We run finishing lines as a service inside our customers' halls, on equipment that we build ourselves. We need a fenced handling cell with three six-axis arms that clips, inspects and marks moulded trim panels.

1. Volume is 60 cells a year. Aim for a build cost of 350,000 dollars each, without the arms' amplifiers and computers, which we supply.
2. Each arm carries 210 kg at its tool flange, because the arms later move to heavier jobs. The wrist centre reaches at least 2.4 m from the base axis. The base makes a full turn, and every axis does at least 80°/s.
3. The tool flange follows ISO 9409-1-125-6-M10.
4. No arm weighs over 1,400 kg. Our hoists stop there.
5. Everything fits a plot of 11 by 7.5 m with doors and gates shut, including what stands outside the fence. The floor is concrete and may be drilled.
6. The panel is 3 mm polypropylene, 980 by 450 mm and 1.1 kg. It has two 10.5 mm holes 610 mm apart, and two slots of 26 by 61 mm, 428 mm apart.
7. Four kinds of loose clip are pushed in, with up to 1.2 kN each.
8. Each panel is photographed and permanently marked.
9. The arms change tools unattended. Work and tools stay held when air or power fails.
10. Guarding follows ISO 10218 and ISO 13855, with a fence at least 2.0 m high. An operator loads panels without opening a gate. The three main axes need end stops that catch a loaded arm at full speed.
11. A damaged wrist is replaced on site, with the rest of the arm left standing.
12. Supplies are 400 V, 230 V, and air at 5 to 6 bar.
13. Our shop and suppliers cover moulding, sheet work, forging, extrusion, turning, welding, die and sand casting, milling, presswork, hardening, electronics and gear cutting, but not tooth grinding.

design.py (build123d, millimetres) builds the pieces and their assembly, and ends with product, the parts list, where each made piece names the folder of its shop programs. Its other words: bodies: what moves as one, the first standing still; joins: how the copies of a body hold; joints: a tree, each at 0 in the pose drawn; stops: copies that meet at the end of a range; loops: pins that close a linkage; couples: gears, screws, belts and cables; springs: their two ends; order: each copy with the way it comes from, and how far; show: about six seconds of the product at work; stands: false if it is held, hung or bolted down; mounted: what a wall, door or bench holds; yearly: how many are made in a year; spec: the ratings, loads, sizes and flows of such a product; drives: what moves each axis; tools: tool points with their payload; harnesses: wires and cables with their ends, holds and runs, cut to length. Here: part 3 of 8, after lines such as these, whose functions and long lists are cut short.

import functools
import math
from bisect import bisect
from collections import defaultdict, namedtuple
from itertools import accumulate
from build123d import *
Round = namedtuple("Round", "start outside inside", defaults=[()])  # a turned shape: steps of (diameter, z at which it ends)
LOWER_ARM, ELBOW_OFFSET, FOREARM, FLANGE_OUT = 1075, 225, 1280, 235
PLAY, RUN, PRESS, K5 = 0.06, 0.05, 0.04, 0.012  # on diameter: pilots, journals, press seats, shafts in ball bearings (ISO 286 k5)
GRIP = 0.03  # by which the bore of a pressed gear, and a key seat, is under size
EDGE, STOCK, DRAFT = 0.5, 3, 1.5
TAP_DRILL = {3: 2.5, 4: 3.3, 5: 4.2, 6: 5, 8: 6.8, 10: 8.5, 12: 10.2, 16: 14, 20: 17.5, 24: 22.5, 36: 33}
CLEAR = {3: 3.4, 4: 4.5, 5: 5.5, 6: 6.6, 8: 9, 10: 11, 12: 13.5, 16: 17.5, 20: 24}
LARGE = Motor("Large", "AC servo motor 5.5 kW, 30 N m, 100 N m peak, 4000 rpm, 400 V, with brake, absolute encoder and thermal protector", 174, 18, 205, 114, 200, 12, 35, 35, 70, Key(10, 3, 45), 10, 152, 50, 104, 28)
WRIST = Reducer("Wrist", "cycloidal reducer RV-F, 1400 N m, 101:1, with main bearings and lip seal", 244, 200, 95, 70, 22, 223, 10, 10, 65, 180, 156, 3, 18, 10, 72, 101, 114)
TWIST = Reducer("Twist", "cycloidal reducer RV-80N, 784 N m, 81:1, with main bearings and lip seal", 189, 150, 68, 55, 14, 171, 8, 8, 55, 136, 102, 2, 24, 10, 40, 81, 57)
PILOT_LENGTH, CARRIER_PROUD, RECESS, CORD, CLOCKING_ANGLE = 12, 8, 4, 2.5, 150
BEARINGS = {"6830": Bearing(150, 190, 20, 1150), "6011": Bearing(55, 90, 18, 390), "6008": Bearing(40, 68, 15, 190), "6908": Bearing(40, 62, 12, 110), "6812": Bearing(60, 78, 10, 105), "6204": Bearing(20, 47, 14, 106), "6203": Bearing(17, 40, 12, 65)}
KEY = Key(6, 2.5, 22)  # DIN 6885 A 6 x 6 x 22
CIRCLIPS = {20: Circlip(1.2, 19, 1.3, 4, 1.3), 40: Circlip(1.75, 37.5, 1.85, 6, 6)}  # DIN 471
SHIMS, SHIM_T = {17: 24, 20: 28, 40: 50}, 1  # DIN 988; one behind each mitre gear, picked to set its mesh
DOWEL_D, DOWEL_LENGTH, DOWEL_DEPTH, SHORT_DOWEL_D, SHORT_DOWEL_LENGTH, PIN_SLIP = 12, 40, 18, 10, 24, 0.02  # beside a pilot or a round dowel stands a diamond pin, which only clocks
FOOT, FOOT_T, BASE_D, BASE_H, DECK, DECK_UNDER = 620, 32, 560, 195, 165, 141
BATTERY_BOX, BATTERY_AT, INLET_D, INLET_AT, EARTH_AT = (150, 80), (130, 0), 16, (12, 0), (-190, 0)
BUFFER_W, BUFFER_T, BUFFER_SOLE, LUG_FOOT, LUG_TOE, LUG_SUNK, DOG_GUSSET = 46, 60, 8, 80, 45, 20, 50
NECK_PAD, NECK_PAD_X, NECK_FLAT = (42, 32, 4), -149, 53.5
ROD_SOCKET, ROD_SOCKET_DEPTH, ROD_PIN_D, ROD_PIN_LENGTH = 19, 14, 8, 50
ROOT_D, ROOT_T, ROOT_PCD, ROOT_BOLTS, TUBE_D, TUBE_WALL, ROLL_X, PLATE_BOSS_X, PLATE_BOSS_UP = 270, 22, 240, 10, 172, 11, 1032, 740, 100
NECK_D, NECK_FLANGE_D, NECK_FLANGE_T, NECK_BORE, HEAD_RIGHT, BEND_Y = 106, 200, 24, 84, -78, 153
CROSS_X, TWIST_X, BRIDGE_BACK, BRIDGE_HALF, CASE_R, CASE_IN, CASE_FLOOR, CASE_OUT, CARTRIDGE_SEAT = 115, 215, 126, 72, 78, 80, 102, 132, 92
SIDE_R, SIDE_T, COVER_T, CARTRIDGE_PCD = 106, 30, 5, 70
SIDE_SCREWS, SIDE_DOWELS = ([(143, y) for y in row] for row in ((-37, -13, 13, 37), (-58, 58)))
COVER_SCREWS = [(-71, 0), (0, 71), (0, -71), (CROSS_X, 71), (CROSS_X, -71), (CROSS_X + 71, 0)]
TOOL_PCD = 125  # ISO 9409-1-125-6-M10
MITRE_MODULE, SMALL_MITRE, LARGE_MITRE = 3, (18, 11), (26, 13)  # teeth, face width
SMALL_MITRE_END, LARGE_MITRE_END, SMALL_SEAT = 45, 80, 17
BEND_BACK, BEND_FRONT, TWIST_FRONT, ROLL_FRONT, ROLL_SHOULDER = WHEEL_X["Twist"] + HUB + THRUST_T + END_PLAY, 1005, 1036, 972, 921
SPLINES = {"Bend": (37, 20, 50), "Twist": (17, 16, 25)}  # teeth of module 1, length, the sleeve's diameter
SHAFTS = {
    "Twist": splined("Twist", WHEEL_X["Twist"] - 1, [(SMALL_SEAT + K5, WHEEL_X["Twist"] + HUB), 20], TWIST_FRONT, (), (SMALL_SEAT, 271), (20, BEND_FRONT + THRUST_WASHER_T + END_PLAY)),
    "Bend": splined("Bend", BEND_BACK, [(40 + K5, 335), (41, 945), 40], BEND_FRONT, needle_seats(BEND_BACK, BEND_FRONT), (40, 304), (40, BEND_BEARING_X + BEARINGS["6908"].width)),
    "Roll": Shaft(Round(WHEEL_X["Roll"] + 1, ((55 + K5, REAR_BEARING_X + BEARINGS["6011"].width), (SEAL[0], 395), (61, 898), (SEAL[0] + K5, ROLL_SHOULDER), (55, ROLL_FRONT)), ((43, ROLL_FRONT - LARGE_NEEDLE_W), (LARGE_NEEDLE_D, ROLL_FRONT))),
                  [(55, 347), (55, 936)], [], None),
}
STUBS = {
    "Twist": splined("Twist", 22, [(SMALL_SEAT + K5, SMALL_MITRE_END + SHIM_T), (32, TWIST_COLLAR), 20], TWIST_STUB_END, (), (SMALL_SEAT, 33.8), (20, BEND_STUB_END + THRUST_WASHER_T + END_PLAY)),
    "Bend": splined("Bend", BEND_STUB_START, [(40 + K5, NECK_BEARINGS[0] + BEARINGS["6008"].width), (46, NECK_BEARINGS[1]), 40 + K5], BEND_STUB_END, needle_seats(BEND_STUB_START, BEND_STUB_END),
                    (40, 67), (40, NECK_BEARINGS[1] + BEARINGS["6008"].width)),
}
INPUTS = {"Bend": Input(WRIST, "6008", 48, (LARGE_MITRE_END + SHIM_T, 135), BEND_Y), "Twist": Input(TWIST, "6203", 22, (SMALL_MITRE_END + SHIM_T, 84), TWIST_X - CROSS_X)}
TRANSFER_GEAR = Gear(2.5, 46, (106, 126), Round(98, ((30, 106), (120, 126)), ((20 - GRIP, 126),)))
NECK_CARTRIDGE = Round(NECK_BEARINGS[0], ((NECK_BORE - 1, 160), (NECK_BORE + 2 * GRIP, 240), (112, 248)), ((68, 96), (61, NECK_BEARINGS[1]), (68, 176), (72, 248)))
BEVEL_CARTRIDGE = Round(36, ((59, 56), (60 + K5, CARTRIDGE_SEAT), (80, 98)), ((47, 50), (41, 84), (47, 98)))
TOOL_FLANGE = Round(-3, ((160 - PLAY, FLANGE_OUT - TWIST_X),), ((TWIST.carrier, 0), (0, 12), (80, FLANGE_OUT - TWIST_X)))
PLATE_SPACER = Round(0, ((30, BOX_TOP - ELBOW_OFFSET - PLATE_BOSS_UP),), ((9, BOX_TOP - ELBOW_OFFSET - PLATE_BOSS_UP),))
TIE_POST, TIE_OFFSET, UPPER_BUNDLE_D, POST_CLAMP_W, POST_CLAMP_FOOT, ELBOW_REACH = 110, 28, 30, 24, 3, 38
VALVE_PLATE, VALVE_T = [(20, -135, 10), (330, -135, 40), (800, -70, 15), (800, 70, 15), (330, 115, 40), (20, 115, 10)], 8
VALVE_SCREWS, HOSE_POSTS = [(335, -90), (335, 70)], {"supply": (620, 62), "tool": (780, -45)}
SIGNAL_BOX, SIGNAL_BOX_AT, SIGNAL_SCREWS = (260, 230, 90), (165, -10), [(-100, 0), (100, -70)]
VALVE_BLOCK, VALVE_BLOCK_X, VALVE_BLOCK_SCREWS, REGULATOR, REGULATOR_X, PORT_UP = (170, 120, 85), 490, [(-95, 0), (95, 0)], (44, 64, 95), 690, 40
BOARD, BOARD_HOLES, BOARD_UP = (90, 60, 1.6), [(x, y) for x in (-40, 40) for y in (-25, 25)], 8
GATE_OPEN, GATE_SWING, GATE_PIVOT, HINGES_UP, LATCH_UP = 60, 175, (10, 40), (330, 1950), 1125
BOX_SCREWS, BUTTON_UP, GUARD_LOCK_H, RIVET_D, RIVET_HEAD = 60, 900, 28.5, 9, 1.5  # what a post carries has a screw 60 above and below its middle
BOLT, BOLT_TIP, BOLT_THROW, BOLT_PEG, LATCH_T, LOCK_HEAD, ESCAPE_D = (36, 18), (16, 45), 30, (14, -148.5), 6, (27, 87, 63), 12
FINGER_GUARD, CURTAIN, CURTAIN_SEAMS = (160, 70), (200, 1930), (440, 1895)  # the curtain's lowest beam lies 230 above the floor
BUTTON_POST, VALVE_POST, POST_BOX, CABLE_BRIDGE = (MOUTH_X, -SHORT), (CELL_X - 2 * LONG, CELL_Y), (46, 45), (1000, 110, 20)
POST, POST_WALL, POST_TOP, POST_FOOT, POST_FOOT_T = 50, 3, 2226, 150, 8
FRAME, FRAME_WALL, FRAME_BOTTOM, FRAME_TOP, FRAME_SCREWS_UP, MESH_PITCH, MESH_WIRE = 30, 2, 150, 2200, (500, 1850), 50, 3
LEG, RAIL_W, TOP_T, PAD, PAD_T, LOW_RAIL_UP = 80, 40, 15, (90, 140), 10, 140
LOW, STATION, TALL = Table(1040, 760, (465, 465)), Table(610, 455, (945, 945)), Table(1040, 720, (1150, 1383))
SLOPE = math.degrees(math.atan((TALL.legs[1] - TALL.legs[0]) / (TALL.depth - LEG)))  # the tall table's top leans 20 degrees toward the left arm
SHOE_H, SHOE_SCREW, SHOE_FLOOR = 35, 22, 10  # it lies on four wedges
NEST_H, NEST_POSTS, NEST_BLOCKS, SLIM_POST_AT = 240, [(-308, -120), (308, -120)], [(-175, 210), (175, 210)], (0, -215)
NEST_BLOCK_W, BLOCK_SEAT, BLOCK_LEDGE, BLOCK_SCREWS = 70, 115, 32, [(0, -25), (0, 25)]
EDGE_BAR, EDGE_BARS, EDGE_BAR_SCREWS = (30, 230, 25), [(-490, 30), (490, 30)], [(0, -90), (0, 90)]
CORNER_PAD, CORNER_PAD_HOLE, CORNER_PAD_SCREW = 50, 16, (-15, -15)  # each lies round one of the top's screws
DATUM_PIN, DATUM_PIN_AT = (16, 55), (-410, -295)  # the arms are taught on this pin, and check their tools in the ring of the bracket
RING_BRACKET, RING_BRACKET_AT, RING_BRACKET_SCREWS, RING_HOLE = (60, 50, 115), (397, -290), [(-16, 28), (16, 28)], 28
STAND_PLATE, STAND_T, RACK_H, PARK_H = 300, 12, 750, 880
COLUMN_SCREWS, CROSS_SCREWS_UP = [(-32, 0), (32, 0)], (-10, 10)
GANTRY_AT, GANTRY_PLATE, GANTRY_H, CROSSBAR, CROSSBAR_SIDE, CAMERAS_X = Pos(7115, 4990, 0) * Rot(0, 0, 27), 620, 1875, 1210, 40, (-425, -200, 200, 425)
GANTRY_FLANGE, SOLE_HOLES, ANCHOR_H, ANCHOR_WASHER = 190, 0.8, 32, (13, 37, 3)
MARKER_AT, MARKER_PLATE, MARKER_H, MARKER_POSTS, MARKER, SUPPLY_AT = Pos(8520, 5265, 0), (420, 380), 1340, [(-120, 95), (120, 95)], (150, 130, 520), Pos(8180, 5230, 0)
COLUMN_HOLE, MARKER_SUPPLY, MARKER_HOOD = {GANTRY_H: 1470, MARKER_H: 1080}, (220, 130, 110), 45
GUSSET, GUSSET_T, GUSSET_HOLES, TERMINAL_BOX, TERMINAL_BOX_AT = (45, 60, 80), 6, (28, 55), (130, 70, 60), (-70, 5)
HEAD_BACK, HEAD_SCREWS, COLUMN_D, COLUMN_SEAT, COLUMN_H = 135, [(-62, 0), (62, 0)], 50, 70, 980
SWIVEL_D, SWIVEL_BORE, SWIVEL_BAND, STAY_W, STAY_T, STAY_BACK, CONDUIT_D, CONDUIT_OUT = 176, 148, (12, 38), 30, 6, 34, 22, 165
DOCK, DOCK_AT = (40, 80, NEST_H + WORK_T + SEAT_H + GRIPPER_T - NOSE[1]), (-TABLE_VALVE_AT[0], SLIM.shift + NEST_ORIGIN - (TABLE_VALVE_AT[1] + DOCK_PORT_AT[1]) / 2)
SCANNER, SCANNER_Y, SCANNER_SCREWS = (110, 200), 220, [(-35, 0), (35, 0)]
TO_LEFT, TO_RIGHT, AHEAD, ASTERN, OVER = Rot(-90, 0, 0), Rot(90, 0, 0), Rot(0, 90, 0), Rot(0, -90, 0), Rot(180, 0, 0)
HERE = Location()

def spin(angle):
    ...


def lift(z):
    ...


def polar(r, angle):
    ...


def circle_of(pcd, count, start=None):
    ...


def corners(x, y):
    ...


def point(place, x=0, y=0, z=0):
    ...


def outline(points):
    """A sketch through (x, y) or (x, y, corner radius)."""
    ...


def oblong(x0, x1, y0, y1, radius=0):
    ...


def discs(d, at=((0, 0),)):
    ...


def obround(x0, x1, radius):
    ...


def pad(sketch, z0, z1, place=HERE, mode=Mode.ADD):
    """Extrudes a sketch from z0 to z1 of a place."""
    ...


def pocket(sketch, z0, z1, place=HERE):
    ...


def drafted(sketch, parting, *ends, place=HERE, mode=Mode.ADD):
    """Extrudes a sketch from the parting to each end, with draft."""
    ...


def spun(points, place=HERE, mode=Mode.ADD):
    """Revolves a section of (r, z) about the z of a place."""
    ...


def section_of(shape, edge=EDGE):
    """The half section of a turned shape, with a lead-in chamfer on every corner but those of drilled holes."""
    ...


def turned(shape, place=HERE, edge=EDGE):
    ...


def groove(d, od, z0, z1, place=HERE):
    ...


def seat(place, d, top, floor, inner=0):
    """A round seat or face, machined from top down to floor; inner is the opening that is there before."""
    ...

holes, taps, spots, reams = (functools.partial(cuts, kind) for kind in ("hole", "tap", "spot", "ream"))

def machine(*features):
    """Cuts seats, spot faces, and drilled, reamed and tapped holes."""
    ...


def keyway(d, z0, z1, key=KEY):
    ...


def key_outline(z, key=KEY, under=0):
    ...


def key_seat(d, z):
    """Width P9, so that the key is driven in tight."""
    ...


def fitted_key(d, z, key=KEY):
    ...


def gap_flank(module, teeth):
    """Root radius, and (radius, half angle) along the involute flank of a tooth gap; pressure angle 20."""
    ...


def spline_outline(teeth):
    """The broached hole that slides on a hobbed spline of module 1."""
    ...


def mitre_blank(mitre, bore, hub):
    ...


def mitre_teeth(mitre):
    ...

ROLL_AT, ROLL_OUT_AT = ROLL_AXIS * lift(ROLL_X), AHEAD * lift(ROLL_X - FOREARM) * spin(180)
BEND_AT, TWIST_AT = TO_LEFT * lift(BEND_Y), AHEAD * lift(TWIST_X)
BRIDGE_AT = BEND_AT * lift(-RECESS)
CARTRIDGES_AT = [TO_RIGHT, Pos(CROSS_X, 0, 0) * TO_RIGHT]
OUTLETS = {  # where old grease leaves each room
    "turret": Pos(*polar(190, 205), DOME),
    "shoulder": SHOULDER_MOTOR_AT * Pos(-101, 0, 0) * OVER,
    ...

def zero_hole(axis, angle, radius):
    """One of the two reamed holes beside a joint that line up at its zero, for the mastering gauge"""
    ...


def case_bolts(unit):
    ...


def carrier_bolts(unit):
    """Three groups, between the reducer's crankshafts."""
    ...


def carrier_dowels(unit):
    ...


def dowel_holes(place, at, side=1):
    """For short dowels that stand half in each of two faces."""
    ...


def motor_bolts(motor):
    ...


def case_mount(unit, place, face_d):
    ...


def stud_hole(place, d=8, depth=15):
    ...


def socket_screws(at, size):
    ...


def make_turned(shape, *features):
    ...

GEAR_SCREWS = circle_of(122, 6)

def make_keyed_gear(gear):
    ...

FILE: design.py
def sleeve_blank(axis):
    """It lies between the shoulders of stub and shaft, with a cone at each end that finds the teeth."""
    teeth, _, d = SPLINES[axis]
    start, end = STUBS[axis].grooves[1][1], FOREARM - SHAFTS[axis].grooves[1][1] - 1
    tips = math.floor(2 * gap_flank(1, teeth)[1][0][0]) / 2
    half = [(tips, 2.5), (tips + 2.5, 0), (d / 2 - 1, 0), (d / 2, 1)]
    return [(r, start + z) for r, z in half] + [(r, end - z) for r, z in half[::-1]]


def make_spline_sleeve(axis):
    with BuildPart() as sleeve:
        turned(sleeve_blank(axis))
        pocket(outline(spline_outline(SPLINES[axis][0])), 0, FOREARM)
    return sleeve.part


# ---- Wrist

NECK_BACK = ROLL_X - FOREARM
WRIST_BODY_CUTS = [
    holes(ROLL_OUT_AT, carrier_bolts(WRIST), CLEAR[10], -RECESS - STOCK, NECK_FLANGE_T),
    seat(ROLL_OUT_AT, NECK_FLANGE_D + 4, -RECESS - STOCK, -RECESS, WRIST.carrier - 2 * STOCK),
    seat(ROLL_OUT_AT, WRIST.carrier, -RECESS, 0, NECK_BORE - 2 * STOCK),
    dowel_holes(ROLL_OUT_AT, carrier_dowels(WRIST)),
    seat(ROLL_OUT_AT, 113, 0, 8, NECK_BORE - 2 * STOCK),
    seat(ROLL_OUT_AT, NECK_BORE, 8, 84, NECK_BORE - 2 * STOCK),
    *case_mount(WRIST, BEND_AT, WRIST.od + 4),
    seat(TO_RIGHT, 80, -HEAD_RIGHT, -HEAD_RIGHT - 9, 70),
    seat(TO_RIGHT, BEARINGS["6812"].od, -HEAD_RIGHT - 9, -HEAD_RIGHT - 20, 70),
]
BEND_ZERO = 252  # between two of the reducer's bolts
WRIST_BODY_STUDS = [stud_hole(OUTLETS["forearm"], depth=10), zero_hole(ROLL_OUT_AT * lift(NECK_FLANGE_T / 2), 0, NECK_FLANGE_D / 2), zero_hole(BEND_AT * lift(-WRIST.seat - 12), BEND_ZERO, WRIST.od / 2)]


def wrist_body_body():
    r, flange, seat_y = NECK_D / 2, NECK_BACK + NECK_FLANGE_T, BEND_Y - WRIST.seat
    with BuildPart() as body:
        spun([(0, NECK_BACK - RECESS - STOCK), (NECK_FLANGE_D / 2, NECK_BACK - RECESS - STOCK), (NECK_FLANGE_D / 2, flange, 4), (65, flange, 4), (r, flange + 50, 60), (r, 0), (0, 0)], AHEAD)
        spun([(0, HEAD_RIGHT), (r + 4, HEAD_RIGHT, 5), (r + 6, 34, 8), (WRIST.od / 2, seat_y - 32, 8), (WRIST.od / 2, seat_y + STOCK), (0, seat_y + STOCK)], TO_LEFT)
        drafted(oblong(NECK_PAD_X - 25, -96, -20, 20, 5), 0, -NECK_FLAT, NECK_FLAT)
    return body.part


def wrist_body_room():
    cored, back = NECK_BORE / 2 - STOCK, BEND_Y - WRIST.length - 2
    with BuildPart() as room:
        spun([(0, NECK_BACK - 15), (WRIST.carrier / 2 - STOCK, NECK_BACK - 15), (WRIST.carrier / 2 - STOCK, NECK_BACK - STOCK), (cored, NECK_BACK - STOCK), (cored, NECK_BACK + 78), (44, NECK_BACK + 83), (44, 0), (0, 0)], AHEAD)
        spun([(0, HEAD_RIGHT - 5), (35, HEAD_RIGHT - 5), (35, -50), (47, -46), (47, back), (WRIST.pilot / 2 - STOCK, back), (WRIST.pilot / 2 - STOCK, back + 40), (0, back + 40)], TO_LEFT)
    return room.part


def make_wrist_body():
    with BuildPart() as wrist:
        add(wrist_body_body())
        add(wrist_body_room(), mode=Mode.SUBTRACT)
        machine(*WRIST_BODY_CUTS, *WRIST_BODY_STUDS)
    return wrist.part


CARTRIDGE_SCREWS = circle_of(CARTRIDGE_PCD, 3)
BEVEL_CARTRIDGE_CUTS = [holes(HERE, CARTRIDGE_SCREWS, CLEAR[5], 98, CARTRIDGE_SEAT)]
TILT_HOUSING_CUTS = [
    *case_mount(TWIST, TWIST_AT, TWIST.od + 3),
    *(cut for place in CARTRIDGES_AT for cut in (seat(place, BEVEL_CARTRIDGE.outside[-1][0] + 1, CASE_FLOOR, CARTRIDGE_SEAT, 52), taps(place, CARTRIDGE_SCREWS, 5, CARTRIDGE_SEAT, CASE_IN))),
    seat(CARTRIDGES_AT[0], 60, CARTRIDGE_SEAT, CASE_IN - 1, 52),
    seat(CARTRIDGES_AT[1], 60, CARTRIDGE_SEAT, 50, 52),
    taps(BRIDGE_AT, SIDE_SCREWS, 10, 0, -23),
    reams(BRIDGE_AT, SIDE_DOWELS, DOWEL_D, 0, -DOWEL_DEPTH - 1),
    zero_hole(TWIST_AT * lift(-TWIST.seat - 8), 180, TWIST.od / 2),
    stud_hole(OUTLETS["wrist"]),
    taps(TO_RIGHT, COVER_SCREWS, 6, CASE_OUT, CASE_OUT - 13),
]


def tilt_housing_body():
    seat_x = TWIST_X - TWIST.seat
    with BuildPart() as body:
        pad(obround(0, CROSS_X, CASE_R), CASE_IN, CASE_OUT + STOCK, TO_RIGHT)
        pocket(discs(TWIST.od + 5), seat_x + STOCK, TWIST_X, AHEAD)
        spun([(0, BRIDGE_BACK), (77, BRIDGE_BACK), (TWIST.od / 2, BRIDGE_BACK + 14, 6), (TWIST.od / 2, seat_x + STOCK), (0, seat_x + STOCK)], AHEAD)
        pad(oblong(BRIDGE_BACK + 1, seat_x - 2, -BRIDGE_HALF, BRIDGE_HALF, 8), -CASE_IN - 5, BEND_Y - RECESS + STOCK, TO_LEFT)
        spun([(0, -38), (38, -38, 24), (38, CASE_IN + 5), (0, CASE_IN + 5)], CARTRIDGES_AT[1])
    return body.part


def tilt_housing_room():
    back = TWIST_X - TWIST.length - 1
    with BuildPart() as room:
        pad(obround(0, CROSS_X, CASE_R - 14), CASE_FLOOR, CASE_OUT + 10, TO_RIGHT)
        pad(discs(52), CASE_IN - 5, CASE_FLOOR + 5, TO_RIGHT)
        spun([(0, -31), (31, -31, 17), (31, 52), (26, 56), (26, CASE_FLOOR + 5), (0, CASE_FLOOR + 5)], CARTRIDGES_AT[1])
        pad(oblong(-20, 20, -58, 0, 6), CROSS_X + 12, back + 1, AHEAD)
        spun([(0, CROSS_X + 12), (33, CROSS_X + 12), (33, back), (TWIST.pilot / 2 - STOCK, back), (TWIST.pilot / 2 - STOCK, back + 30), (0, back + 30)], AHEAD)
    return room.part


def make_tilt_housing():
    with BuildPart() as housing:
        add(tilt_housing_body())
        add(tilt_housing_room(), mode=Mode.SUBTRACT)
        pad(oblong(-200, 300, -200, 200), -CASE_OUT, BEND_Y - RECESS, TO_LEFT, Mode.INTERSECT)
        machine(*TILT_HOUSING_CUTS)
    return housing.part


SIDE_PLATE_BOLTS = carrier_bolts(WRIST)
SIDE_PLATE_CUTS = [cut for place, at in ((spin(-90), SIDE_PLATE_BOLTS), (HERE, SIDE_SCREWS)) for cut in (holes(place, at, CLEAR[10], SIDE_T, -RECESS), spots(place, at, 18, SIDE_T, SIDE_T - 8))]
SIDE_PLATE_SEATS = [seat(HERE, WRIST.carrier, -RECESS, 0), dowel_holes(spin(-90), carrier_dowels(WRIST)), reams(HERE, SIDE_DOWELS, DOWEL_D, -RECESS, DOWEL_LENGTH - DOWEL_DEPTH - RECESS + 1)]
SIDE_PLATE_STUDS = [stud_hole(lift(SIDE_T)), holes(HERE, [(0, 0)], 6, SIDE_T, 0), zero_hole(lift(SIDE_T / 3), BEND_ZERO, SIDE_R)]


def side_plate_outline():
    with BuildSketch() as sketch:
        with BuildLine():
            nose = CenterArc((0, 0), SIDE_R, 81, 198)
            Polyline(nose @ 1, (TWIST_X - TWIST.seat, -BRIDGE_HALF - 8), (TWIST_X - TWIST.seat, BRIDGE_HALF + 8), nose @ 0)
        make_face()
        fillet(sketch.vertices().group_by(Axis.X)[-1], 14)
    return sketch.sketch


def make_side_plate():
    with BuildPart() as plate:
        pad(side_plate_outline(), -RECESS, SIDE_T)
        fillet(plate.edges().group_by(Axis.Z)[-1], 6)
        machine(*SIDE_PLATE_SEATS, *SIDE_PLATE_CUTS, *SIDE_PLATE_STUDS)
    return plate.part


def make_gear_cover():
    with BuildPart() as cover:
        pad(obround(0, CROSS_X, CASE_R + 1), 0, COVER_T)
        pocket(discs(CLEAR[6], COVER_SCREWS), 0, COVER_T)
    return cover.part


TOOL_SCREWS = circle_of(TOOL_PCD, 6, 0)
TOOL_FACE = FLANGE_OUT - TWIST_X
TOOL_FLANGE_CUTS = [
    holes(HERE, carrier_bolts(TWIST), CLEAR[10], TOOL_FACE, 0),
    spots(HERE, carrier_bolts(TWIST), 17, TOOL_FACE, TOOL_FACE - 11),
    taps(HERE, TOOL_SCREWS, 10, TOOL_FACE, 0),
    reams(HERE, [polar(TOOL_PCD / 2, 30)], 10, TOOL_FACE, TOOL_FACE - 10),
]
TOOL_FLANGE_PINS = [dowel_holes(HERE, carrier_dowels(TWIST)), zero_hole(lift(TOOL_FACE / 2), 180, 80)]
SMALL_BORE, LARGE_BORE = SMALL_SEAT - GRIP, 40 - GRIP
SMALL_MITRE_BLANK = mitre_blank(SMALL_MITRE, SMALL_BORE, [(16, SMALL_MITRE_END), (SMALL_BORE / 2 + EDGE, SMALL_MITRE_END), (SMALL_BORE / 2, SMALL_MITRE_END - EDGE)])
LARGE_MITRE_BLANK = mitre_blank(LARGE_MITRE, LARGE_BORE, [(27, LARGE_MITRE_END - 3), (24, LARGE_MITRE_END), (LARGE_BORE / 2 + EDGE, LARGE_MITRE_END), (LARGE_BORE / 2, LARGE_MITRE_END - EDGE)])
STEM_R, STEM_START, STEM_END, STEM_KEY = (20 + K5) / 2, BEVEL_CARTRIDGE.start - SHIM_T, 127, 112
BEVEL_SHAFT_BLANK = mitre_blank(SMALL_MITRE, 0, [(14, STEM_START), (STEM_R, STEM_START), (STEM_R, STEM_END - 1), (STEM_R - 1, STEM_END), (0, STEM_END)])


def make_tool_flange():
    return make_turned(TOOL_FLANGE, *TOOL_FLANGE_CUTS, *TOOL_FLANGE_PINS)


def make_neck_cartridge():
    return make_turned(NECK_CARTRIDGE)


def make_bevel_cartridge():
    return make_turned(BEVEL_CARTRIDGE, *BEVEL_CARTRIDGE_CUTS)


def make_transfer_gear():
    return make_keyed_gear(TRANSFER_GEAR)


def make_small_mitre():
    with BuildPart() as gear:
        spun(SMALL_MITRE_BLANK)
        keyway(SMALL_BORE, 0, SMALL_MITRE_END)
        mitre_teeth(SMALL_MITRE)
    return gear.part


def make_large_mitre():
    with BuildPart() as gear:
        spun(LARGE_MITRE_BLANK)
        keyway(LARGE_BORE, 0, LARGE_MITRE_END)
        mitre_teeth(LARGE_MITRE)
    return gear.part


def make_bevel_shaft():
    with BuildPart() as shaft:
        spun(BEVEL_SHAFT_BLANK)
        key_seat(20, STEM_KEY)
        mitre_teeth(SMALL_MITRE)
    return shaft.part


# ---- Encoder caps, valve plate and signal box

CAP_WALL, CAP_TAPER, CAP_SCREWS = 3, 3, circle_of(50, 2)


def cap_section(motor, inset=0):
    r, h = motor.cap_d / 2 - inset, motor.cap_h - inset
    return [(0, 0), (r, 0), (r - CAP_TAPER, h, 12 - inset), (0, h)]


def make_encoder_cap(motor):
    with BuildPart() as cap:
        spun(cap_section(motor))
        spun(cap_section(motor, CAP_WALL), mode=Mode.SUBTRACT)
        pocket(discs(CLEAR[4], CAP_SCREWS), 0, motor.cap_h)
    return cap.part


SIGNAL_AT = Pos(*SIGNAL_BOX_AT, 0)
VALVE_PLATE_CUTS = [
    taps(SIGNAL_AT, SIGNAL_SCREWS, 6, VALVE_T, 0),
    taps(SIGNAL_AT, BOARD_HOLES, 3, VALVE_T, 0),
    taps(Pos(VALVE_BLOCK_X, 0, 0), VALVE_BLOCK_SCREWS, 6, VALVE_T, 0),
    taps(HERE, [(REGULATOR_X, 0), *HOSE_POSTS.values()], 8, VALVE_T, 0),
]
SHEET, BEND_R = 2, 2
GROMMET_D, GROMMET_UP = 20, 45
GROMMETS_AT = [Pos(35, SIGNAL_BOX[1] / 2, GROMMET_UP) * TO_LEFT, *(Pos(SIGNAL_BOX[0] / 2, y, GROMMET_UP) * AHEAD for y in (10, -35))]


def make_valve_plate():
    with BuildPart() as plate:
        pad(outline(VALVE_PLATE), 0, VALVE_T)
        pocket(discs(CLEAR[8], [*VALVE_SCREWS, (PLATE_BOSS_X, 0)]), 0, VALVE_T)
        machine(*VALVE_PLATE_CUTS)
    return plate.part


def make_plate_spacer():
    return make_turned(PLATE_SPACER)


def channel(width, height):
    """The section of a sheet that is bent to a U, open toward -y, with its back at y = height."""
    half, inner = width / 2, width / 2 - SHEET
    return outline([(-half, 0), (-half, height, BEND_R + SHEET), (half, height, BEND_R + SHEET), (half, 0), (inner, 0), (inner, height - SHEET, BEND_R), (-inner, height - SHEET, BEND_R), (-inner, 0)])


def tray(length, width, height):
    """A sheet with four sides folded down to z = 0."""
    corner = BEND_R + SHEET
    pad(channel(length, height), corner - width / 2, width / 2 - corner, TO_RIGHT)
    pad(channel(width, height), corner - length / 2, length / 2 - corner, spin(90) * TO_RIGHT)


def make_signal_box():
    with BuildPart() as box:
        tray(*SIGNAL_BOX)
        pocket(discs(CLEAR[6], SIGNAL_SCREWS), 0, SIGNAL_BOX[2])
        for place in GROMMETS_AT:
            pocket(discs(GROMMET_D), -SHEET, 0, place)
    return box.part


def make_signal_board():
    # hands the controller's outputs on to the valves, and the tool's signals back
    with BuildPart() as board:
        pad(outline(corners(*BOARD[:2])), 0, BOARD[2])
        pocket(discs(3.2, BOARD_HOLES), 0, BOARD[2])
    return board.part


# ---- Bought parts of the arm


def make_plain(shape):
    with BuildPart() as piece:
        turned(shape, edge=0)
    return piece.part


def make_ring(d, od, width):
    return make_plain(Round(0, ((od, width),), ((d, width),)))


def hexagon(across):
    return outline(circle_of(across / math.cos(math.radians(30)), 6))


HEADS = {3: (5.5, 2.5), 4: (7, 3), 5: (8.5, 4), 6: (10, 5), 8: (13, 6), 10: (16, 8), 12: (18, 10), 16: (24, 14), 20: (30, 17)}  # ISO 4762: head, key


def make_screw(d, length):
    with BuildPart() as screw:
        turned(Round(-length, ((d, 0), (HEADS[d][0], d))), edge=0)
        pocket(hexagon(HEADS[d][1]), 0.45 * d, d)
    return screw.part


ROOT_WASHER, ROOT_SCREW_LENGTH = (24, 2.5), 45


def make_set_screw(d, length):
    with BuildPart() as screw:
        pad(discs(d), -length, 0)
        pocket(hexagon(d / 2), -0.75 * d, 0)
    return screw.part


def make_washer_screw(d, length, washer):
    with BuildPart() as screw:
        add(make_screw(d, length).moved(lift(washer[1])))
        pad(discs(washer[0]), 0, washer[1])
    return screw.part


def make_dowel(d, length):
    r = (d + K5) / 2
    with BuildPart() as dowel:
        spun([(0, 0), (r - EDGE, 0), (r, 1.5), (r, length - 1.5), (r - EDGE, length), (0, length)])
    return dowel.part


def make_spring_pin():
    with BuildPart() as pin:
        turned(Round(-ROD_PIN_LENGTH / 2, ((ROD_PIN_D, ROD_PIN_LENGTH / 2),), ((ROD_PIN_D - 3, ROD_PIN_LENGTH / 2),)), edge=0)
        pocket(oblong(-0.5, 0.5, 0, ROD_PIN_D), -ROD_PIN_LENGTH, ROD_PIN_LENGTH)
    return pin.part


def make_shim(d):
    return make_ring(d + 0.1, SHIMS[d], SHIM_T)


def make_circlip(d):
    thickness, floor, _, lug, _ = CIRCLIPS[d]
    with BuildPart() as ring:
        pad(discs(floor + 1.2 * lug, [(0, 0.15 * lug)]), 0, thickness)
        pad(oblong(-1.3 * lug, 1.3 * lug, -floor / 2 - 0.85 * lug, 0, lug / 3), 0, thickness)
        pocket(discs(floor), 0, thickness)
        pocket(oblong(-0.45 * lug, 0.45 * lug, -floor, 0), 0, thickness)
    return ring.part


def make_stop_buffer(buffer):
    return make_flat(panel_of(buffer.length, BUFFER_W), BUFFER_T, CLEAR[8], buffer.screws, [spots(HERE, buffer.screws, 14, BUFFER_T, BUFFER_SOLE)])


def make_harness_clamp(bore, reach):
    with BuildPart() as clamp:
        add(make_standoff(8, 13, reach - bore / 2 - 2, 12))
        turned(Round(-12, ((bore + 10, 12),), ((bore, 12),)), lift(reach) * AHEAD, edge=2)
    return clamp.part


def make_post_clamp():
    with BuildPart() as clamp:
        turned(Round(POST_CLAMP_FOOT - POST_CLAMP_W, ((UPPER_BUNDLE_D + 10, POST_CLAMP_FOOT),), ((UPPER_BUNDLE_D, POST_CLAMP_FOOT),)), Pos(0, TIE_OFFSET, 0), edge=2)
        pad(oblong(-9, 9, -9, TIE_OFFSET - UPPER_BUNDLE_D / 2 - 2, 3), 0, POST_CLAMP_FOOT)
        pocket(discs(CLEAR[8]), 0, POST_CLAMP_FOOT)
    return clamp.part


def make_grommet(hole):
    return make_plain(Round(-SHEET - 2, ((hole + 2, -SHEET), (hole, 0), (hole + 3, 2)), ((0.8 * hole, 2),)))


def relieve(d, z0, z1, place=HERE):
    """Makes a diamond of a round pin: only two lands are left, toward y."""
    for side in (1, -1):
        pocket(outline([(side * 0.1 * d, -0.55 * d), (side * 0.42 * d, 0), (side * 0.1 * d, 0.55 * d), (side * d, 0.55 * d), (side * d, -0.55 * d)]), z0, z1, place)


def make_diamond_pin(d, length, shank):
    """Its round shank is pressed in, and its head slips into the other piece."""
    r, head = (d + K5) / 2, (d - PIN_SLIP) / 2
    with BuildPart() as pin:
        spun([(0, 0), (r - EDGE, 0), (r, 1.5), (r, shank), (head, shank), (head, length - 1.5), (head - EDGE, length), (0, length)])
        relieve(d, shank, length)
    return pin.part


def make_countersunk_screw():
    with BuildPart() as screw:
        spun([(0, 0), (8.96, 0), (4, -4.96), (4, -30), (0, -30)])
        pocket(hexagon(5), -3, 0)
    return screw.part


def make_standoff(d, across, height, stud_length, tapped=0):
    with BuildPart() as post:
        pad(hexagon(across), 0, height)
        pad(discs(d), -stud_length, 0)
        if tapped:
            pocket(discs(d), height - tapped, height)
    return post.part


def make_bearing_ring(number, ring):
    d, od, width, _ = BEARINGS[number]
    parting = d + 0.42 * (od - d)
    return make_ring(d, parting, width) if ring == "inner" else make_plain(Round(0, ((od - 0.02, width),), ((parting + 4, 0.4), (parting + 0.1, width - 0.4), (parting + 4, width))))


def make_shaft_seal(d, od, width):
    r, h = d / 2, (od - d) / 2
    with BuildPart() as seal:
        spun([(r + a * h, b * width) for a, b in ((0.2, 0), (1, 0), (1, 1), (0.75, 1), (0.75, 0.3), (0.35, 0.3), (0.3, 0.95), (0, 0.72))])
    return seal.part


def make_o_ring(bore):
    with BuildPart() as ring:
        with BuildSketch(Plane.XZ), Locations(((bore + CORD) / 2, 0)):
            RegularPolygon(CORD / 2, 8, major_radius=False, rotation=22.5)
        revolve(axis=Axis.Z)
    return ring.part


def o_ring_groove(pilot, z0, z1):
    groove(pilot + 2.8, pilot + 9.6, z0, z1)


def motor_sockets(motor):
    """Mouths of the power and the encoder socket, which face the flange."""
    return [spin(45) * Pos(motor.socket, side * (motor.plug + HEADS[motor.bolt][0] - 2) / 2, 32 - motor.length) for side in (1, -1)]


def motor_inside(motor):
    """Drum diameter, bearing diameter, and the z of the rear bearing, brake, drum's ends and front bearing."""
    return 0.5 * motor.side, 2 * motor.shaft, 6 - motor.length, 26 - motor.length, 66 - motor.length, -30, -20


def make_motor_stator(motor):
    half, (drum, bearing, rear, brake, back, front, nose) = motor.side / 2, motor_inside(motor)
    flat = (motor.pcd - HEADS[motor.bolt][0]) / 2 - 3
    with BuildPart() as stator:
        pad(oblong(-half, half, -half, half), -motor.length, 0)
        pad(oblong(-flat, flat, -flat, flat), -motor.length, 0, spin(45), Mode.INTERSECT)
        pad(oblong(-half, half, -half, half, 22), -motor.flange, 0)
        pad(discs(motor.pilot - PLAY), 0, 5)
        for place in motor_sockets(motor):
            pad(oblong(-motor.plug - 6, motor.plug / 2, -motor.plug / 2, motor.plug / 2, 6), -28, 0, place)
        pocket(discs(CLEAR[motor.bolt], motor_bolts(motor)), -motor.flange, 0)
        o_ring_groove(motor.pilot, -0.8 * CORD, 0)
        bore = ((motor.shaft + 1, rear), (bearing, rear + 16), (bearing - 8, brake), (0.75 * motor.side, brake + 34), (drum + 2, front + 4), (bearing - 8, nose), (bearing, nose + 16), (motor.shaft + 1, 5))
        spun(section_of(Round(-motor.length, bore), 0), mode=Mode.SUBTRACT)
    return stator.part


def rotor_thread(motor):
    return taps(HERE, [(0, 0)], motor.draw, motor.reach, motor.reach - 2.4 * motor.draw)


def make_motor_rotor(motor):
    drum, _, _, _, back, front, _ = motor_inside(motor)
    with BuildPart() as rotor:
        turned(Round(-motor.length - 15, ((12, -motor.length + 1), (motor.shaft - 0.02, back), (drum, front), (motor.shaft - 0.02, motor.reach))), edge=0)
        fitted_key(motor.shaft, motor.reach - 5 - motor.key.length / 2, motor.key)
        machine(rotor_thread(motor))
    return rotor.part


def make_motor_bearing(motor):
    return make_plain(Round(0.03, ((2 * motor.shaft - PLAY, 15.97),), ((motor.shaft + 0.04, 15.97),)))


def make_motor_brake(motor):
    return make_ring(motor.shaft + 1, 0.75 * motor.side - PLAY, 34)


def encoder_threads(motor):
    return taps(HERE, CAP_SCREWS, 4, motor.cap_h - CAP_WALL, motor.cap_h - CAP_WALL - 9)


def make_motor_encoder(motor):
    with BuildPart() as encoder:
        turned(Round(0, ((0.6 * motor.side, 8), (72, motor.cap_h - CAP_WALL)), ((13, 17), (0, motor.cap_h - CAP_WALL))), edge=0)
        machine(encoder_threads(motor))
    return encoder.part


STAY_AT = lift(-STAY_BACK) * TO_LEFT * lift(TWIST.od / 2)
TWIST_NIPPLE = spin(90) * STAY_AT  # grease goes in here, and leaves through the gear case
CASE_THREADS = {TWIST: [stud_hole(STAY_AT), stud_hole(TWIST_NIPPLE), holes(TWIST_NIPPLE, [(0, 0)], 6, 0, -30)]}


MAIN_BEARING = (8, 10)


def main_bearing(unit, play=0):
    return (-(unit.seat + unit.face + side * (MAIN_BEARING[1] + play)) / 2 for side in (1, -1))

def make_reducer_case(unit):
    steps = ((unit.pilot - 14, -unit.seat - PILOT_LENGTH), (unit.pilot - PLAY, -unit.seat), (unit.od, -unit.face), (unit.pilot, -CARRIER_PROUD))
    with BuildPart() as case:
        turned(Round(-unit.length, steps), edge=0)
        pocket(discs(CLEAR[unit.bolt], case_bolts(unit)), -unit.seat, -unit.face)
        o_ring_groove(unit.pilot, -unit.seat, 0.8 * CORD - unit.seat)
        machine(*CASE_THREADS.get(unit, ()))
        pocket(discs(unit.carrier + 1), -unit.length, 0)
        pocket(discs(unit.carrier + MAIN_BEARING[0] + 1), *main_bearing(unit, PLAY))
    return case.part


def carrier_threads(unit):
    return taps(HERE, carrier_bolts(unit), unit.out_bolt, 0, -2.2 * unit.out_bolt)


def make_reducer_carrier(unit, drive=None):
    """With a drive, its bore has the seats of that input gear's bearings."""
    bore = ((unit.bore, -40.05), (unit.bore + 6.05, -29.95), (unit.bore, 0))
    if drive:
        _, od, width, _ = BEARINGS[drive.bearing]
        bore = ((od, drive.seats[0] + width - drive.face), (od - 6, drive.seats[1] - drive.face), (od, 0))
    with BuildPart() as carrier:
        turned(Round(-unit.length, (*zip((unit.carrier - PLAY, unit.carrier + MAIN_BEARING[0]), main_bearing(unit)), (unit.carrier - PLAY, 0)), bore), edge=0)
        machine(carrier_threads(unit), dowel_holes(HERE, carrier_dowels(unit), -1))
        o_ring_groove(unit.land, -0.8 * CORD, 0)
    return carrier.part


SLEEVE_THREADS = taps(HERE, GEAR_SCREWS, 8, 299, 281)


def make_swing_input():
    with BuildPart() as sleeve:
        turned(Round(DECK + 15, ((140 - PLAY, 299),), ((104, 299),)), edge=0)
        machine(SLEEVE_THREADS)
    return sleeve.part


def make_input_gear():
    with BuildPart() as gear:
        turned(Round(12, ((54, 135),), ((LARGE.shaft, LARGE.reach), (11, 120), (18, 135))), edge=0)
        keyway(LARGE.shaft, 12, LARGE.reach - 3, LARGE.key)
    return gear.part


def make_roll_input():
    with BuildPart() as gear:
        turned(Round(ROLL_SHOULDER + 1 - ROLL_X, ((WRIST.bore - 2, -40), (WRIST.bore + 6, -30), (WRIST.bore - 2, -8)), ((55.08, -8),)), edge=0)
        keyway(55, ROLL_SHOULDER - ROLL_X, -8)
    return gear.part


def make_stub_input(axis):
    (d, od, width, _), start, (near, far) = BEARINGS[INPUTS[axis].bearing], INPUTS[axis].start, INPUTS[axis].seats
    shoulder = d + round(0.25 * (od - d))
    with BuildPart() as gear:
        turned(Round(start, ((d + K5, near + width), (shoulder, near + width + 1), (od - 8, far - 1), (shoulder, far), (d + K5, far + width))), edge=0)
        key_seat(*STUBS[axis].keys[0])
    return gear.part


def make_panel_unit(size, proud, sunk):
    """A flanged socket or battery box in the connector plate."""
    w, h = size
    with BuildPart() as unit:
        pad(oblong(-w / 2, w / 2, -h / 2, h / 2, 5), -sunk, proud)
        pad(oblong(-w / 2 - 14, w / 2 + 14, -h / 2 - 4, h / 2 + 4, 5), 0, 4)
        pocket(discs(CLEAR[4], socket_screws((0, 0), size)), 0, 4)
        pocket(oblong(5 - w / 2, w / 2 - 5, 5 - h / 2, h / 2 - 5, 3), proud - 4, proud)
    return unit.part


def make_grease_nipple():
    with BuildPart() as nipple:
        turned(Round(-7, ((8, 0), (5, 9), (6.5, 13))), edge=0)
        pad(hexagon(11), 0, 5)
    return nipple.part


def make_valve_block():
    length, width, height = VALVE_BLOCK
    with BuildPart() as block:
        pad(outline(corners(length + 44, width)), 0, 8)
        pad(outline(corners(length, width)), 8, height - 25)
        for k in range(6):  # three valves, and three spare places under covers
            pad(oblong(k * 28 - 83, k * 28 - 57, 4 - width / 2, width / 2 - 4), height - 25, height)
        pocket(discs(CLEAR[6], VALVE_BLOCK_SCREWS), 0, 8)
    return block.part


def make_pressure_regulator():
    length, width, height = REGULATOR
    with BuildPart() as regulator:
        turned(Round(-8, ((8, 0), (22, 14))), edge=0)
        pad(oblong(-length / 2, length / 2, -width / 2, width / 2, 6), 14, height)
    return regulator.part


FLANGE_NUT = (10, 6, 14.2)  # DIN 6923 M6: across flats, height, flange
NUTS = {4: (7, 3.2), 8: (13, 6.8), 12: (18, 10.8)}  # ISO 4032: across flats, height


def make_nut(d, across, height):
    with BuildPart() as nut:
        pad(hexagon(across), 0, height)
        pocket(discs(d), 0, height)
    return nut.part


def make_flange_nut():
    across, height, flange = FLANGE_NUT
    with BuildPart() as nut:
        pad(discs(flange), 0, 1.1)
        pad(hexagon(across), 0, height)
        pocket(discs(6), 0, height)
    return nut.part


def make_air_inlet():
    with BuildPart() as union:
        turned(Round(-24, ((INLET_D, 0), (14, 18))), edge=0)
        pad(hexagon(19), 0, 6)
        pocket(discs(8), -24, 18)
    return union.part


def make_key():
    with BuildPart() as key:
        pad(key_outline(0), 0, KEY.width)
    return key.part


# ---- Fence


def square_tube(side, wall, z0, z1, place=HERE, depth=None):
    pad(panel_of(side, depth or side, 2 * wall), z0, z1, place)
    pocket(panel_of(side - 2 * wall, (depth or side) - 2 * wall, wall), z0, z1, place)


def make_flat(sketch, thickness, d=0, at=(), features=()):
    """A plate that is cut from sheet, with holes of one size."""
    with BuildPart() as plate:
        pad(sketch, 0, thickness)
        if at:
            pocket(discs(d, at), 0, thickness)
        machine(*features)
    return plate.part


def panel_of(length, width, radius=5):
    return oblong(-length / 2, length / 2, -width / 2, width / 2, radius)


FRAME_SCREWS, LOCK_SCREWS, BUTTON_SCREWS = ([(0, z) for z in levels] for levels in (FRAME_SCREWS_UP, *((up - BOX_SCREWS, up + BOX_SCREWS) for up in (LATCH_UP, BUTTON_UP))))
FENCE_POST_CUTS = [holes(spin(turn) * TO_RIGHT, FRAME_SCREWS, RIVET_D, POST / 2, -POST / 2) for turn in (0, 90)]
BUTTON_POST_CUTS = [*FENCE_POST_CUTS, holes(spin(180) * TO_RIGHT, BUTTON_SCREWS, RIVET_D, POST / 2, POST / 2 - POST_WALL - 1)]
STRIKE_POST_CUTS = [*BUTTON_POST_CUTS, holes(TO_RIGHT, LOCK_SCREWS, RIVET_D, POST / 2, POST / 2 - POST_WALL - 1), holes(TO_RIGHT, [(0, LATCH_UP)], ESCAPE_D + 2, POST / 2, -POST / 2)]
FENCE_STILE_CUTS = [holes(spin(turn) * TO_RIGHT, FRAME_SCREWS, d, FRAME / 2, FRAME / 2 - FRAME_WALL - 1) for turn, d in ((-90, CLEAR[6]), (90, 11))]  # the screw's head passes the inner wall


def make_fence_post(features=FENCE_POST_CUTS):
    with BuildPart() as post:
        square_tube(POST, POST_WALL, POST_FOOT_T, POST_TOP)
        machine(*features)
    return post.part


def make_rivet_nut():
    return make_plain(Round(-11.2, ((RIVET_D, -POST_WALL - 1.5), (12, -POST_WALL), (RIVET_D, 0), (13, RIVET_HEAD)), ((6, -4.7), (7.2, RIVET_HEAD))))


def make_post_foot():
    return make_flat(panel_of(POST_FOOT, POST_FOOT), POST_FOOT_T, 13, corners(110, 110))


def make_post_cap():
    with BuildPart() as cap:
        pad(panel_of(POST + 4, POST + 4, 4), 0, 8)
        square_tube(POST - 2 * POST_WALL, 2, -15, 0)
    return cap.part


def make_fence_stile():
    with BuildPart() as stile:
        square_tube(FRAME, FRAME_WALL, FRAME_BOTTOM, FRAME_TOP)
        machine(*FENCE_STILE_CUTS)
    return stile.part


def fence_rail_length(bay):
    return bay - POST - 2 * (FRAME + RIVET_HEAD)


def make_fence_rail(bay):
    with BuildPart() as rail:
        square_tube(FRAME, FRAME_WALL, 0, fence_rail_length(bay))
    return rail.part


def make_mesh(bay):
    width, height = bay - POST - FRAME, FRAME_TOP - FRAME_BOTTOM - FRAME
    with BuildPart() as uprights:
        with Locations((0, MESH_WIRE / 2, 0)), GridLocations(MESH_PITCH, 0, (width - FRAME) // MESH_PITCH, 1):
            Cylinder(MESH_WIRE / 2, height)
    with BuildPart(Plane.YZ) as cross_wires:
        with Locations((1.5 * MESH_WIRE, 0, 0)), GridLocations(0, MESH_PITCH, 1, height // MESH_PITCH):
            Cylinder(MESH_WIRE / 2, width)
    return Part([*uprights.solids(), *cross_wires.solids()])


def make_hinge_pin_half():
    with BuildPart() as half:
        turned(Round(0, ((20, 50), (10, 100.3), (16, 104))), edge=0)
        pad(oblong(0, GATE_PIVOT[1] - POST / 2, -6, 6), 0, 50)
    return half.part


def make_hinge_eye_half():
    with BuildPart() as half:
        pad(discs(20), 50.05, 100)
        pad(oblong(0, 20, -6, 6), 50.05, 100)
        pocket(discs(10.1), 50, 100)
    return half.part


def make_gate_latch():
    """The slide bolt's plate: x runs toward the post from the gate's edge, z outward. Its tab is the gate's stop."""
    (width, height), (peg, back) = BOLT, BOLT_PEG
    with BuildPart() as latch:
        pad(oblong(-250, 0, -32, 32, 8), 0, LATCH_T)
        pad(oblong(-10, 20, -18, 18, 4), 0, LATCH_T)
        for x0, x1 in ((-215, -200), (-30, -10)):
            pad(oblong(x0, x1, -width / 2 - 6, width / 2 + 6), LATCH_T, LATCH_T + height + 5)
        pocket(oblong(-250, 0, -width / 2 - 0.15, width / 2 + 0.15), LATCH_T, LATCH_T + height + 0.3)
        pocket(obround(back, back + BOLT_THROW, peg / 2 + RUN), 0, LATCH_T)
    return latch.part


def make_gate_bolt():
    """With a handle outside, a peg through the mesh to draw it from inside, and a hole for a fitter's padlock, which keeps it from being shot."""
    (width, height), (peg, back), low = BOLT, BOLT_PEG, LATCH_T + RUN
    top = low + height
    with BuildPart() as bolt:
        pad(oblong(-245, -2, -width / 2, width / 2, 3), low, top)
        pad(oblong(-10, BOLT_TIP[1], -BOLT_TIP[0] / 2, BOLT_TIP[0] / 2, 3), low, top)
        pad(outline([(-195, top), (-195, 70, 12), (-80, 70, 12), (-80, top), (-95, top), (-95, 56), (-180, 56), (-180, top)]), -9, 9, TO_RIGHT)
        pad(discs(peg, [(back, 0)]), -FRAME - 65, low)
        pocket(discs(8.5, [(-36, low + height / 2)]), -width, width, TO_RIGHT)
    return bolt.part


def make_finger_guard():
    return make_flat(panel_of(*FINGER_GUARD), SHEET)


def post_box(width, depth):
    """A box on a post, with a flange for its two screws; z stands off the post, and y is upright."""
    pad(panel_of(36, 2 * BOX_SCREWS + 24, 4), 0, 6)
    pad(panel_of(width, 2 * BOX_SCREWS - 24, 4), 0, depth)
    pocket(discs(CLEAR[6], [(0, -BOX_SCREWS), (0, BOX_SCREWS)]), 0, 6)


LOCK_THREAD = taps(HERE, [(0, 0)], 8, 0, 14)


def make_guard_lock():
    # A spring holds the shot bolt in its mouth until the arms stand still and the PLC frees it. The reset button is on its head, outside the cell
    near, far, depth = LOCK_HEAD
    mouth = GUARD_LOCK_H + LATCH_T
    with BuildPart() as lock:
        post_box(36, GUARD_LOCK_H)
        pad(oblong(0, far, -40, 40, 4), 0, GUARD_LOCK_H)
        pad(oblong(near, far, -40, 40, 4), 0, depth)
        pad(discs(22, [((near + far) / 2, 0)]), depth, depth + 6)
        pocket(oblong(0, near + BOLT_THROW, -BOLT_TIP[0] / 2 - 3, BOLT_TIP[0] / 2 + 3), mouth - 1, mouth + BOLT[1] + 1)
        machine(LOCK_THREAD)
    return lock.part


def make_escape_release():
    # passes through the post: a blow on it from inside frees the bolt and opens the lock's safety contacts
    return make_plain(Round(-10, ((8, 0), (ESCAPE_D, POST + 25), (45, POST + 45))))


def make_stop_station():
    with BuildPart() as station:
        post_box(*POST_BOX)
        turned(Round(POST_BOX[1], ((29, POST_BOX[1] + 14), (40, POST_BOX[1] + 30))), edge=0)
    return station.part


def make_dump_valve():
    with BuildPart() as valve:
        post_box(POST_BOX[0], 2 * POST_BOX[1])
        pad(discs(36), 2 * POST_BOX[1], 2 * POST_BOX[1] + 20)
    return valve.part


def make_cable_bridge():
    """The cables are pressed in through a slit in its underside."""
    length, width, height = CABLE_BRIDGE
    with BuildPart() as bridge:
        pad(mirrored([(18, height), (width / 2, 2), (width / 2, 0), (1, 0), (1, 2), (14, 2), (14, height - 4)]), -length / 2, length / 2, TO_RIGHT)
    return bridge.part


def make_light_curtain():
    with BuildPart() as bar:
        pad(oblong(-18, 18, *CURTAIN), 0, 32, TO_RIGHT)
        pocket(discs(CLEAR[6], FRAME_SCREWS), 0, 32, TO_RIGHT)
        for z in CURTAIN_SEAMS:
            pocket(oblong(-18, 18, z - 2, z + 2), 30, 32, TO_RIGHT)
    return bar.part


# ---- Tables and stands

T_SLOT = [(-4, 0), (-4, 4), (-9, 4), (-9, 7), (-4, 12), (4, 12), (9, 7), (9, 4), (4, 4), (4, 0)]  # slot 8: along the face, into it
LEG_VOIDS = [[(sx * x, sy * y) for x, y in ((10, 3), (24, 3), (24, 24), (3, 24), (3, 10))] for sx, sy in corners(2, 2)]
RAIL_VOIDS, RAIL_BORES = [corners(30, 14)], [(0, -20), (0, 20)]
SINK_D = 18  # ISO 10642 M8


def profile_outline(width, height):
    points = []
    for k, (along, out) in enumerate(((width, height), (height, width)) * 2):
        side = [(-along / 2, -out / 2)] + [(40 * s + 20 - along / 2 + u, v - out / 2) for s in range(along // 40) for u, v in T_SLOT]
        points += [tuple(round(c, 6) for c in tuple(point(spin(90 * k), x, y))[:2]) for x, y in side]
    return points


def profile_bar(width, voids, bores, length, depth=LEG):
    pad(outline(profile_outline(width, depth)), 0, length)
    for sketch in (*map(outline, voids), discs(TAP_DRILL[8], bores)):
        pocket(sketch, 0, length)


def end_taps(bores, length):
    return [taps(HERE, bores, 8, 0, 28), taps(HERE, bores, 8, length, length - 28)]


def rail_taps(length):
    """Two rails' screws cross in each leg, so a rail takes one in its upper bore at one end, and in its lower bore at the other."""
    lower, upper = RAIL_BORES
    return [end_taps([upper], length)[0], end_taps([lower], length)[1]]


def rail_levels(length):
    return LOW_RAIL_UP, min(length, TALL.legs[0]) - LEG / 2


def leg_cuts(length):
    """The leg's outer sides face +x and +y; the rails' screws pass one above the other."""
    return [*end_taps([(0, 0)], length),
            holes(spin(90) * TO_RIGHT, [(20, z + 20) for z in rail_levels(length)], CLEAR[8], LEG / 2, -LEG / 2),
            holes(spin(180) * TO_RIGHT, [(-20, z - 20) for z in rail_levels(length)], CLEAR[8], LEG / 2, -LEG / 2)]


def column_cuts(length):
    ends, side = end_taps(COLUMN_SCREWS, length), spin(90) * TO_RIGHT
    if length in COLUMN_HOLE:
        levels = [COLUMN_HOLE[length] + z for z in CROSS_SCREWS_UP] + [GUSSET_HOLES[1]] * (length == MARKER_H)
        ends[1] = holes(side, [(0, z) for z in levels], CLEAR[8], LEG / 2, -LEG / 2)
    return ends


def make_leg(length):
    with BuildPart() as leg:
        profile_bar(LEG, LEG_VOIDS, [(0, 0)], length)
        machine(*leg_cuts(length))
    return leg.part


def make_column(length):
    with BuildPart() as column:
        profile_bar(LEG, LEG_VOIDS, [(0, 0)], length)
        machine(*column_cuts(length))
    return column.part


def make_rail(length):
    with BuildPart() as rail:
        profile_bar(RAIL_W, RAIL_VOIDS, RAIL_BORES, length)
        machine(*rail_taps(length))
    return rail.part


def leg_places(table):
    return corners(table.length - LEG, table.depth - LEG)


def spread(places, pattern):
    return [(x + u, y + v) for x, y in places for u, v in pattern]


def mirrored(half):
    return outline([*half, *[(-x, *rest) for x, *rest in half[::-1]]])


def top_screws(top):
    if top == "Sloped top":
        return corners(TALL.length - LEG - 2 * SHOE_SCREW, (TALL.depth - LEG) / math.cos(math.radians(SLOPE)))
    return leg_places(STATION if top == "Station top" else LOW)


def nest_screws(top):
    """The screws that hold a nest from below. The load table's is served from behind, and the others from the front."""
    side = 1 if top == "Load top" else -1
    nest = [*spread(NEST_POSTS, COLUMN_SCREWS), *spread(NEST_BLOCKS, BLOCK_SCREWS), SLIM_POST_AT]
    return [(side * x, side * y) for x, y in nest] + spread(EDGE_BARS, EDGE_BAR_SCREWS) + [DOCK_AT] * (side > 0)


def corner_pads(top):
    return [Pos(x, y, TOP_T) * spin(90 * k) for k, (x, y) in enumerate(top_screws(top))]


def top_cuts(top):
    pin, bracket = taps(HERE, [DATUM_PIN_AT], 8, TOP_T, 0), taps(HERE, spread([RING_BRACKET_AT], RING_BRACKET_SCREWS), 6, TOP_T, 0)
    return [pin, *(taps(place, [CORNER_PAD_SCREW], 6, 0, -TOP_T) for place in corner_pads(top)), *[bracket] * (top != "Load top")]


TOP_CUTS = {"Table top": [], **{top: top_cuts(top) for top in ("Nest top", "Sloped top", "Load top")}}
CORNER_PAD_CUTS = [holes(HERE, [CORNER_PAD_SCREW], CLEAR[6], TOP_T, -1)]


def make_table_top(top):
    scanners = spread([(0, -SCANNER_Y), (0, SCANNER_Y)], SCANNER_SCREWS) * (top == "Load top")
    with BuildPart() as plate:
        add(make_flat(panel_of(LOW.length, LOW.depth), TOP_T, CLEAR[8], top_screws(top) + scanners, TOP_CUTS[top]))
        countersink(nest_screws(top) * (top != "Table top"), TOP_T)
    return plate.part


SHOE_FACE = lift(SHOE_H) * Rot(SLOPE, 0, 0)
SHOE_CUTS = [holes(HERE, [(0, 0)], CLEAR[8], SHOE_FLOOR, -1), seat(HERE, 15, SHOE_H + 4, SHOE_FLOOR), taps(SHOE_FACE, [(-SHOE_SCREW, 0), (SHOE_SCREW, 0)], 8, 0, -19)]


def make_slope_shoe():
    with BuildPart() as shoe:
        pad(outline(corners(LEG, LEG)), 0, 2 * SHOE_H)
        split(bisect_by=Plane(SHOE_FACE), keep=Keep.BOTTOM)
        machine(*SHOE_CUTS)
    return shoe.part


STATION_TOP_CUTS = [taps(Pos(0, HEAD_BACK, 0), HEAD_SCREWS, 8, TOP_T, 0)]
CROSS_SCREWS = [(0, z) for z in CROSS_SCREWS_UP]
CROSSBAR_CUTS = [reams(HERE, [(x, 0) for x in CAMERAS_X], 20, CROSSBAR_SIDE / 2, -CROSSBAR_SIDE / 2), taps(TO_LEFT, CROSS_SCREWS, 8, CROSSBAR_SIDE / 2, -5)]


def make_station_top():
    return make_flat(panel_of(STATION.length, STATION.depth), TOP_T, CLEAR[8], leg_places(STATION), STATION_TOP_CUTS)


def column_screws(columns=((0, 0),)):
    return spread(columns, COLUMN_SCREWS)


def countersink(at, thickness, face=HERE):
    for x, y in at:
        spun([(0, 0), (SINK_D / 2, 0), (CLEAR[8] / 2, (SINK_D - CLEAR[8]) / 2), (CLEAR[8] / 2, thickness), (0, thickness)], face * Pos(x, y, 0), Mode.SUBTRACT)


def make_sole(length, width, thickness, screws=((0, 0),)):
    """A floor plate with anchor holes, screwed from below to the profiles that stand on it."""
    with BuildPart() as sole:
        pad(panel_of(length, width), 0, thickness)
        pocket(discs(9, corners(SOLE_HOLES * length, SOLE_HOLES * width)), 0, thickness)
        countersink(screws, thickness)
    return sole.part


def make_leg_foot():
    return make_sole(*PAD, PAD_T)


def make_stand_plate():
    return make_sole(STAND_PLATE, STAND_PLATE, STAND_T, COLUMN_SCREWS)


def sole_holes(side):
    return corners(SOLE_HOLES * side, SOLE_HOLES * side)


GANTRY_PLATE_CUTS = [taps(HERE, sole_holes(GANTRY_FLANGE), 8, STAND_T, 0)]


def make_gantry_plate():
    return make_flat(panel_of(GANTRY_PLATE, GANTRY_PLATE), STAND_T, CLEAR[12], sole_holes(GANTRY_PLATE), GANTRY_PLATE_CUTS)
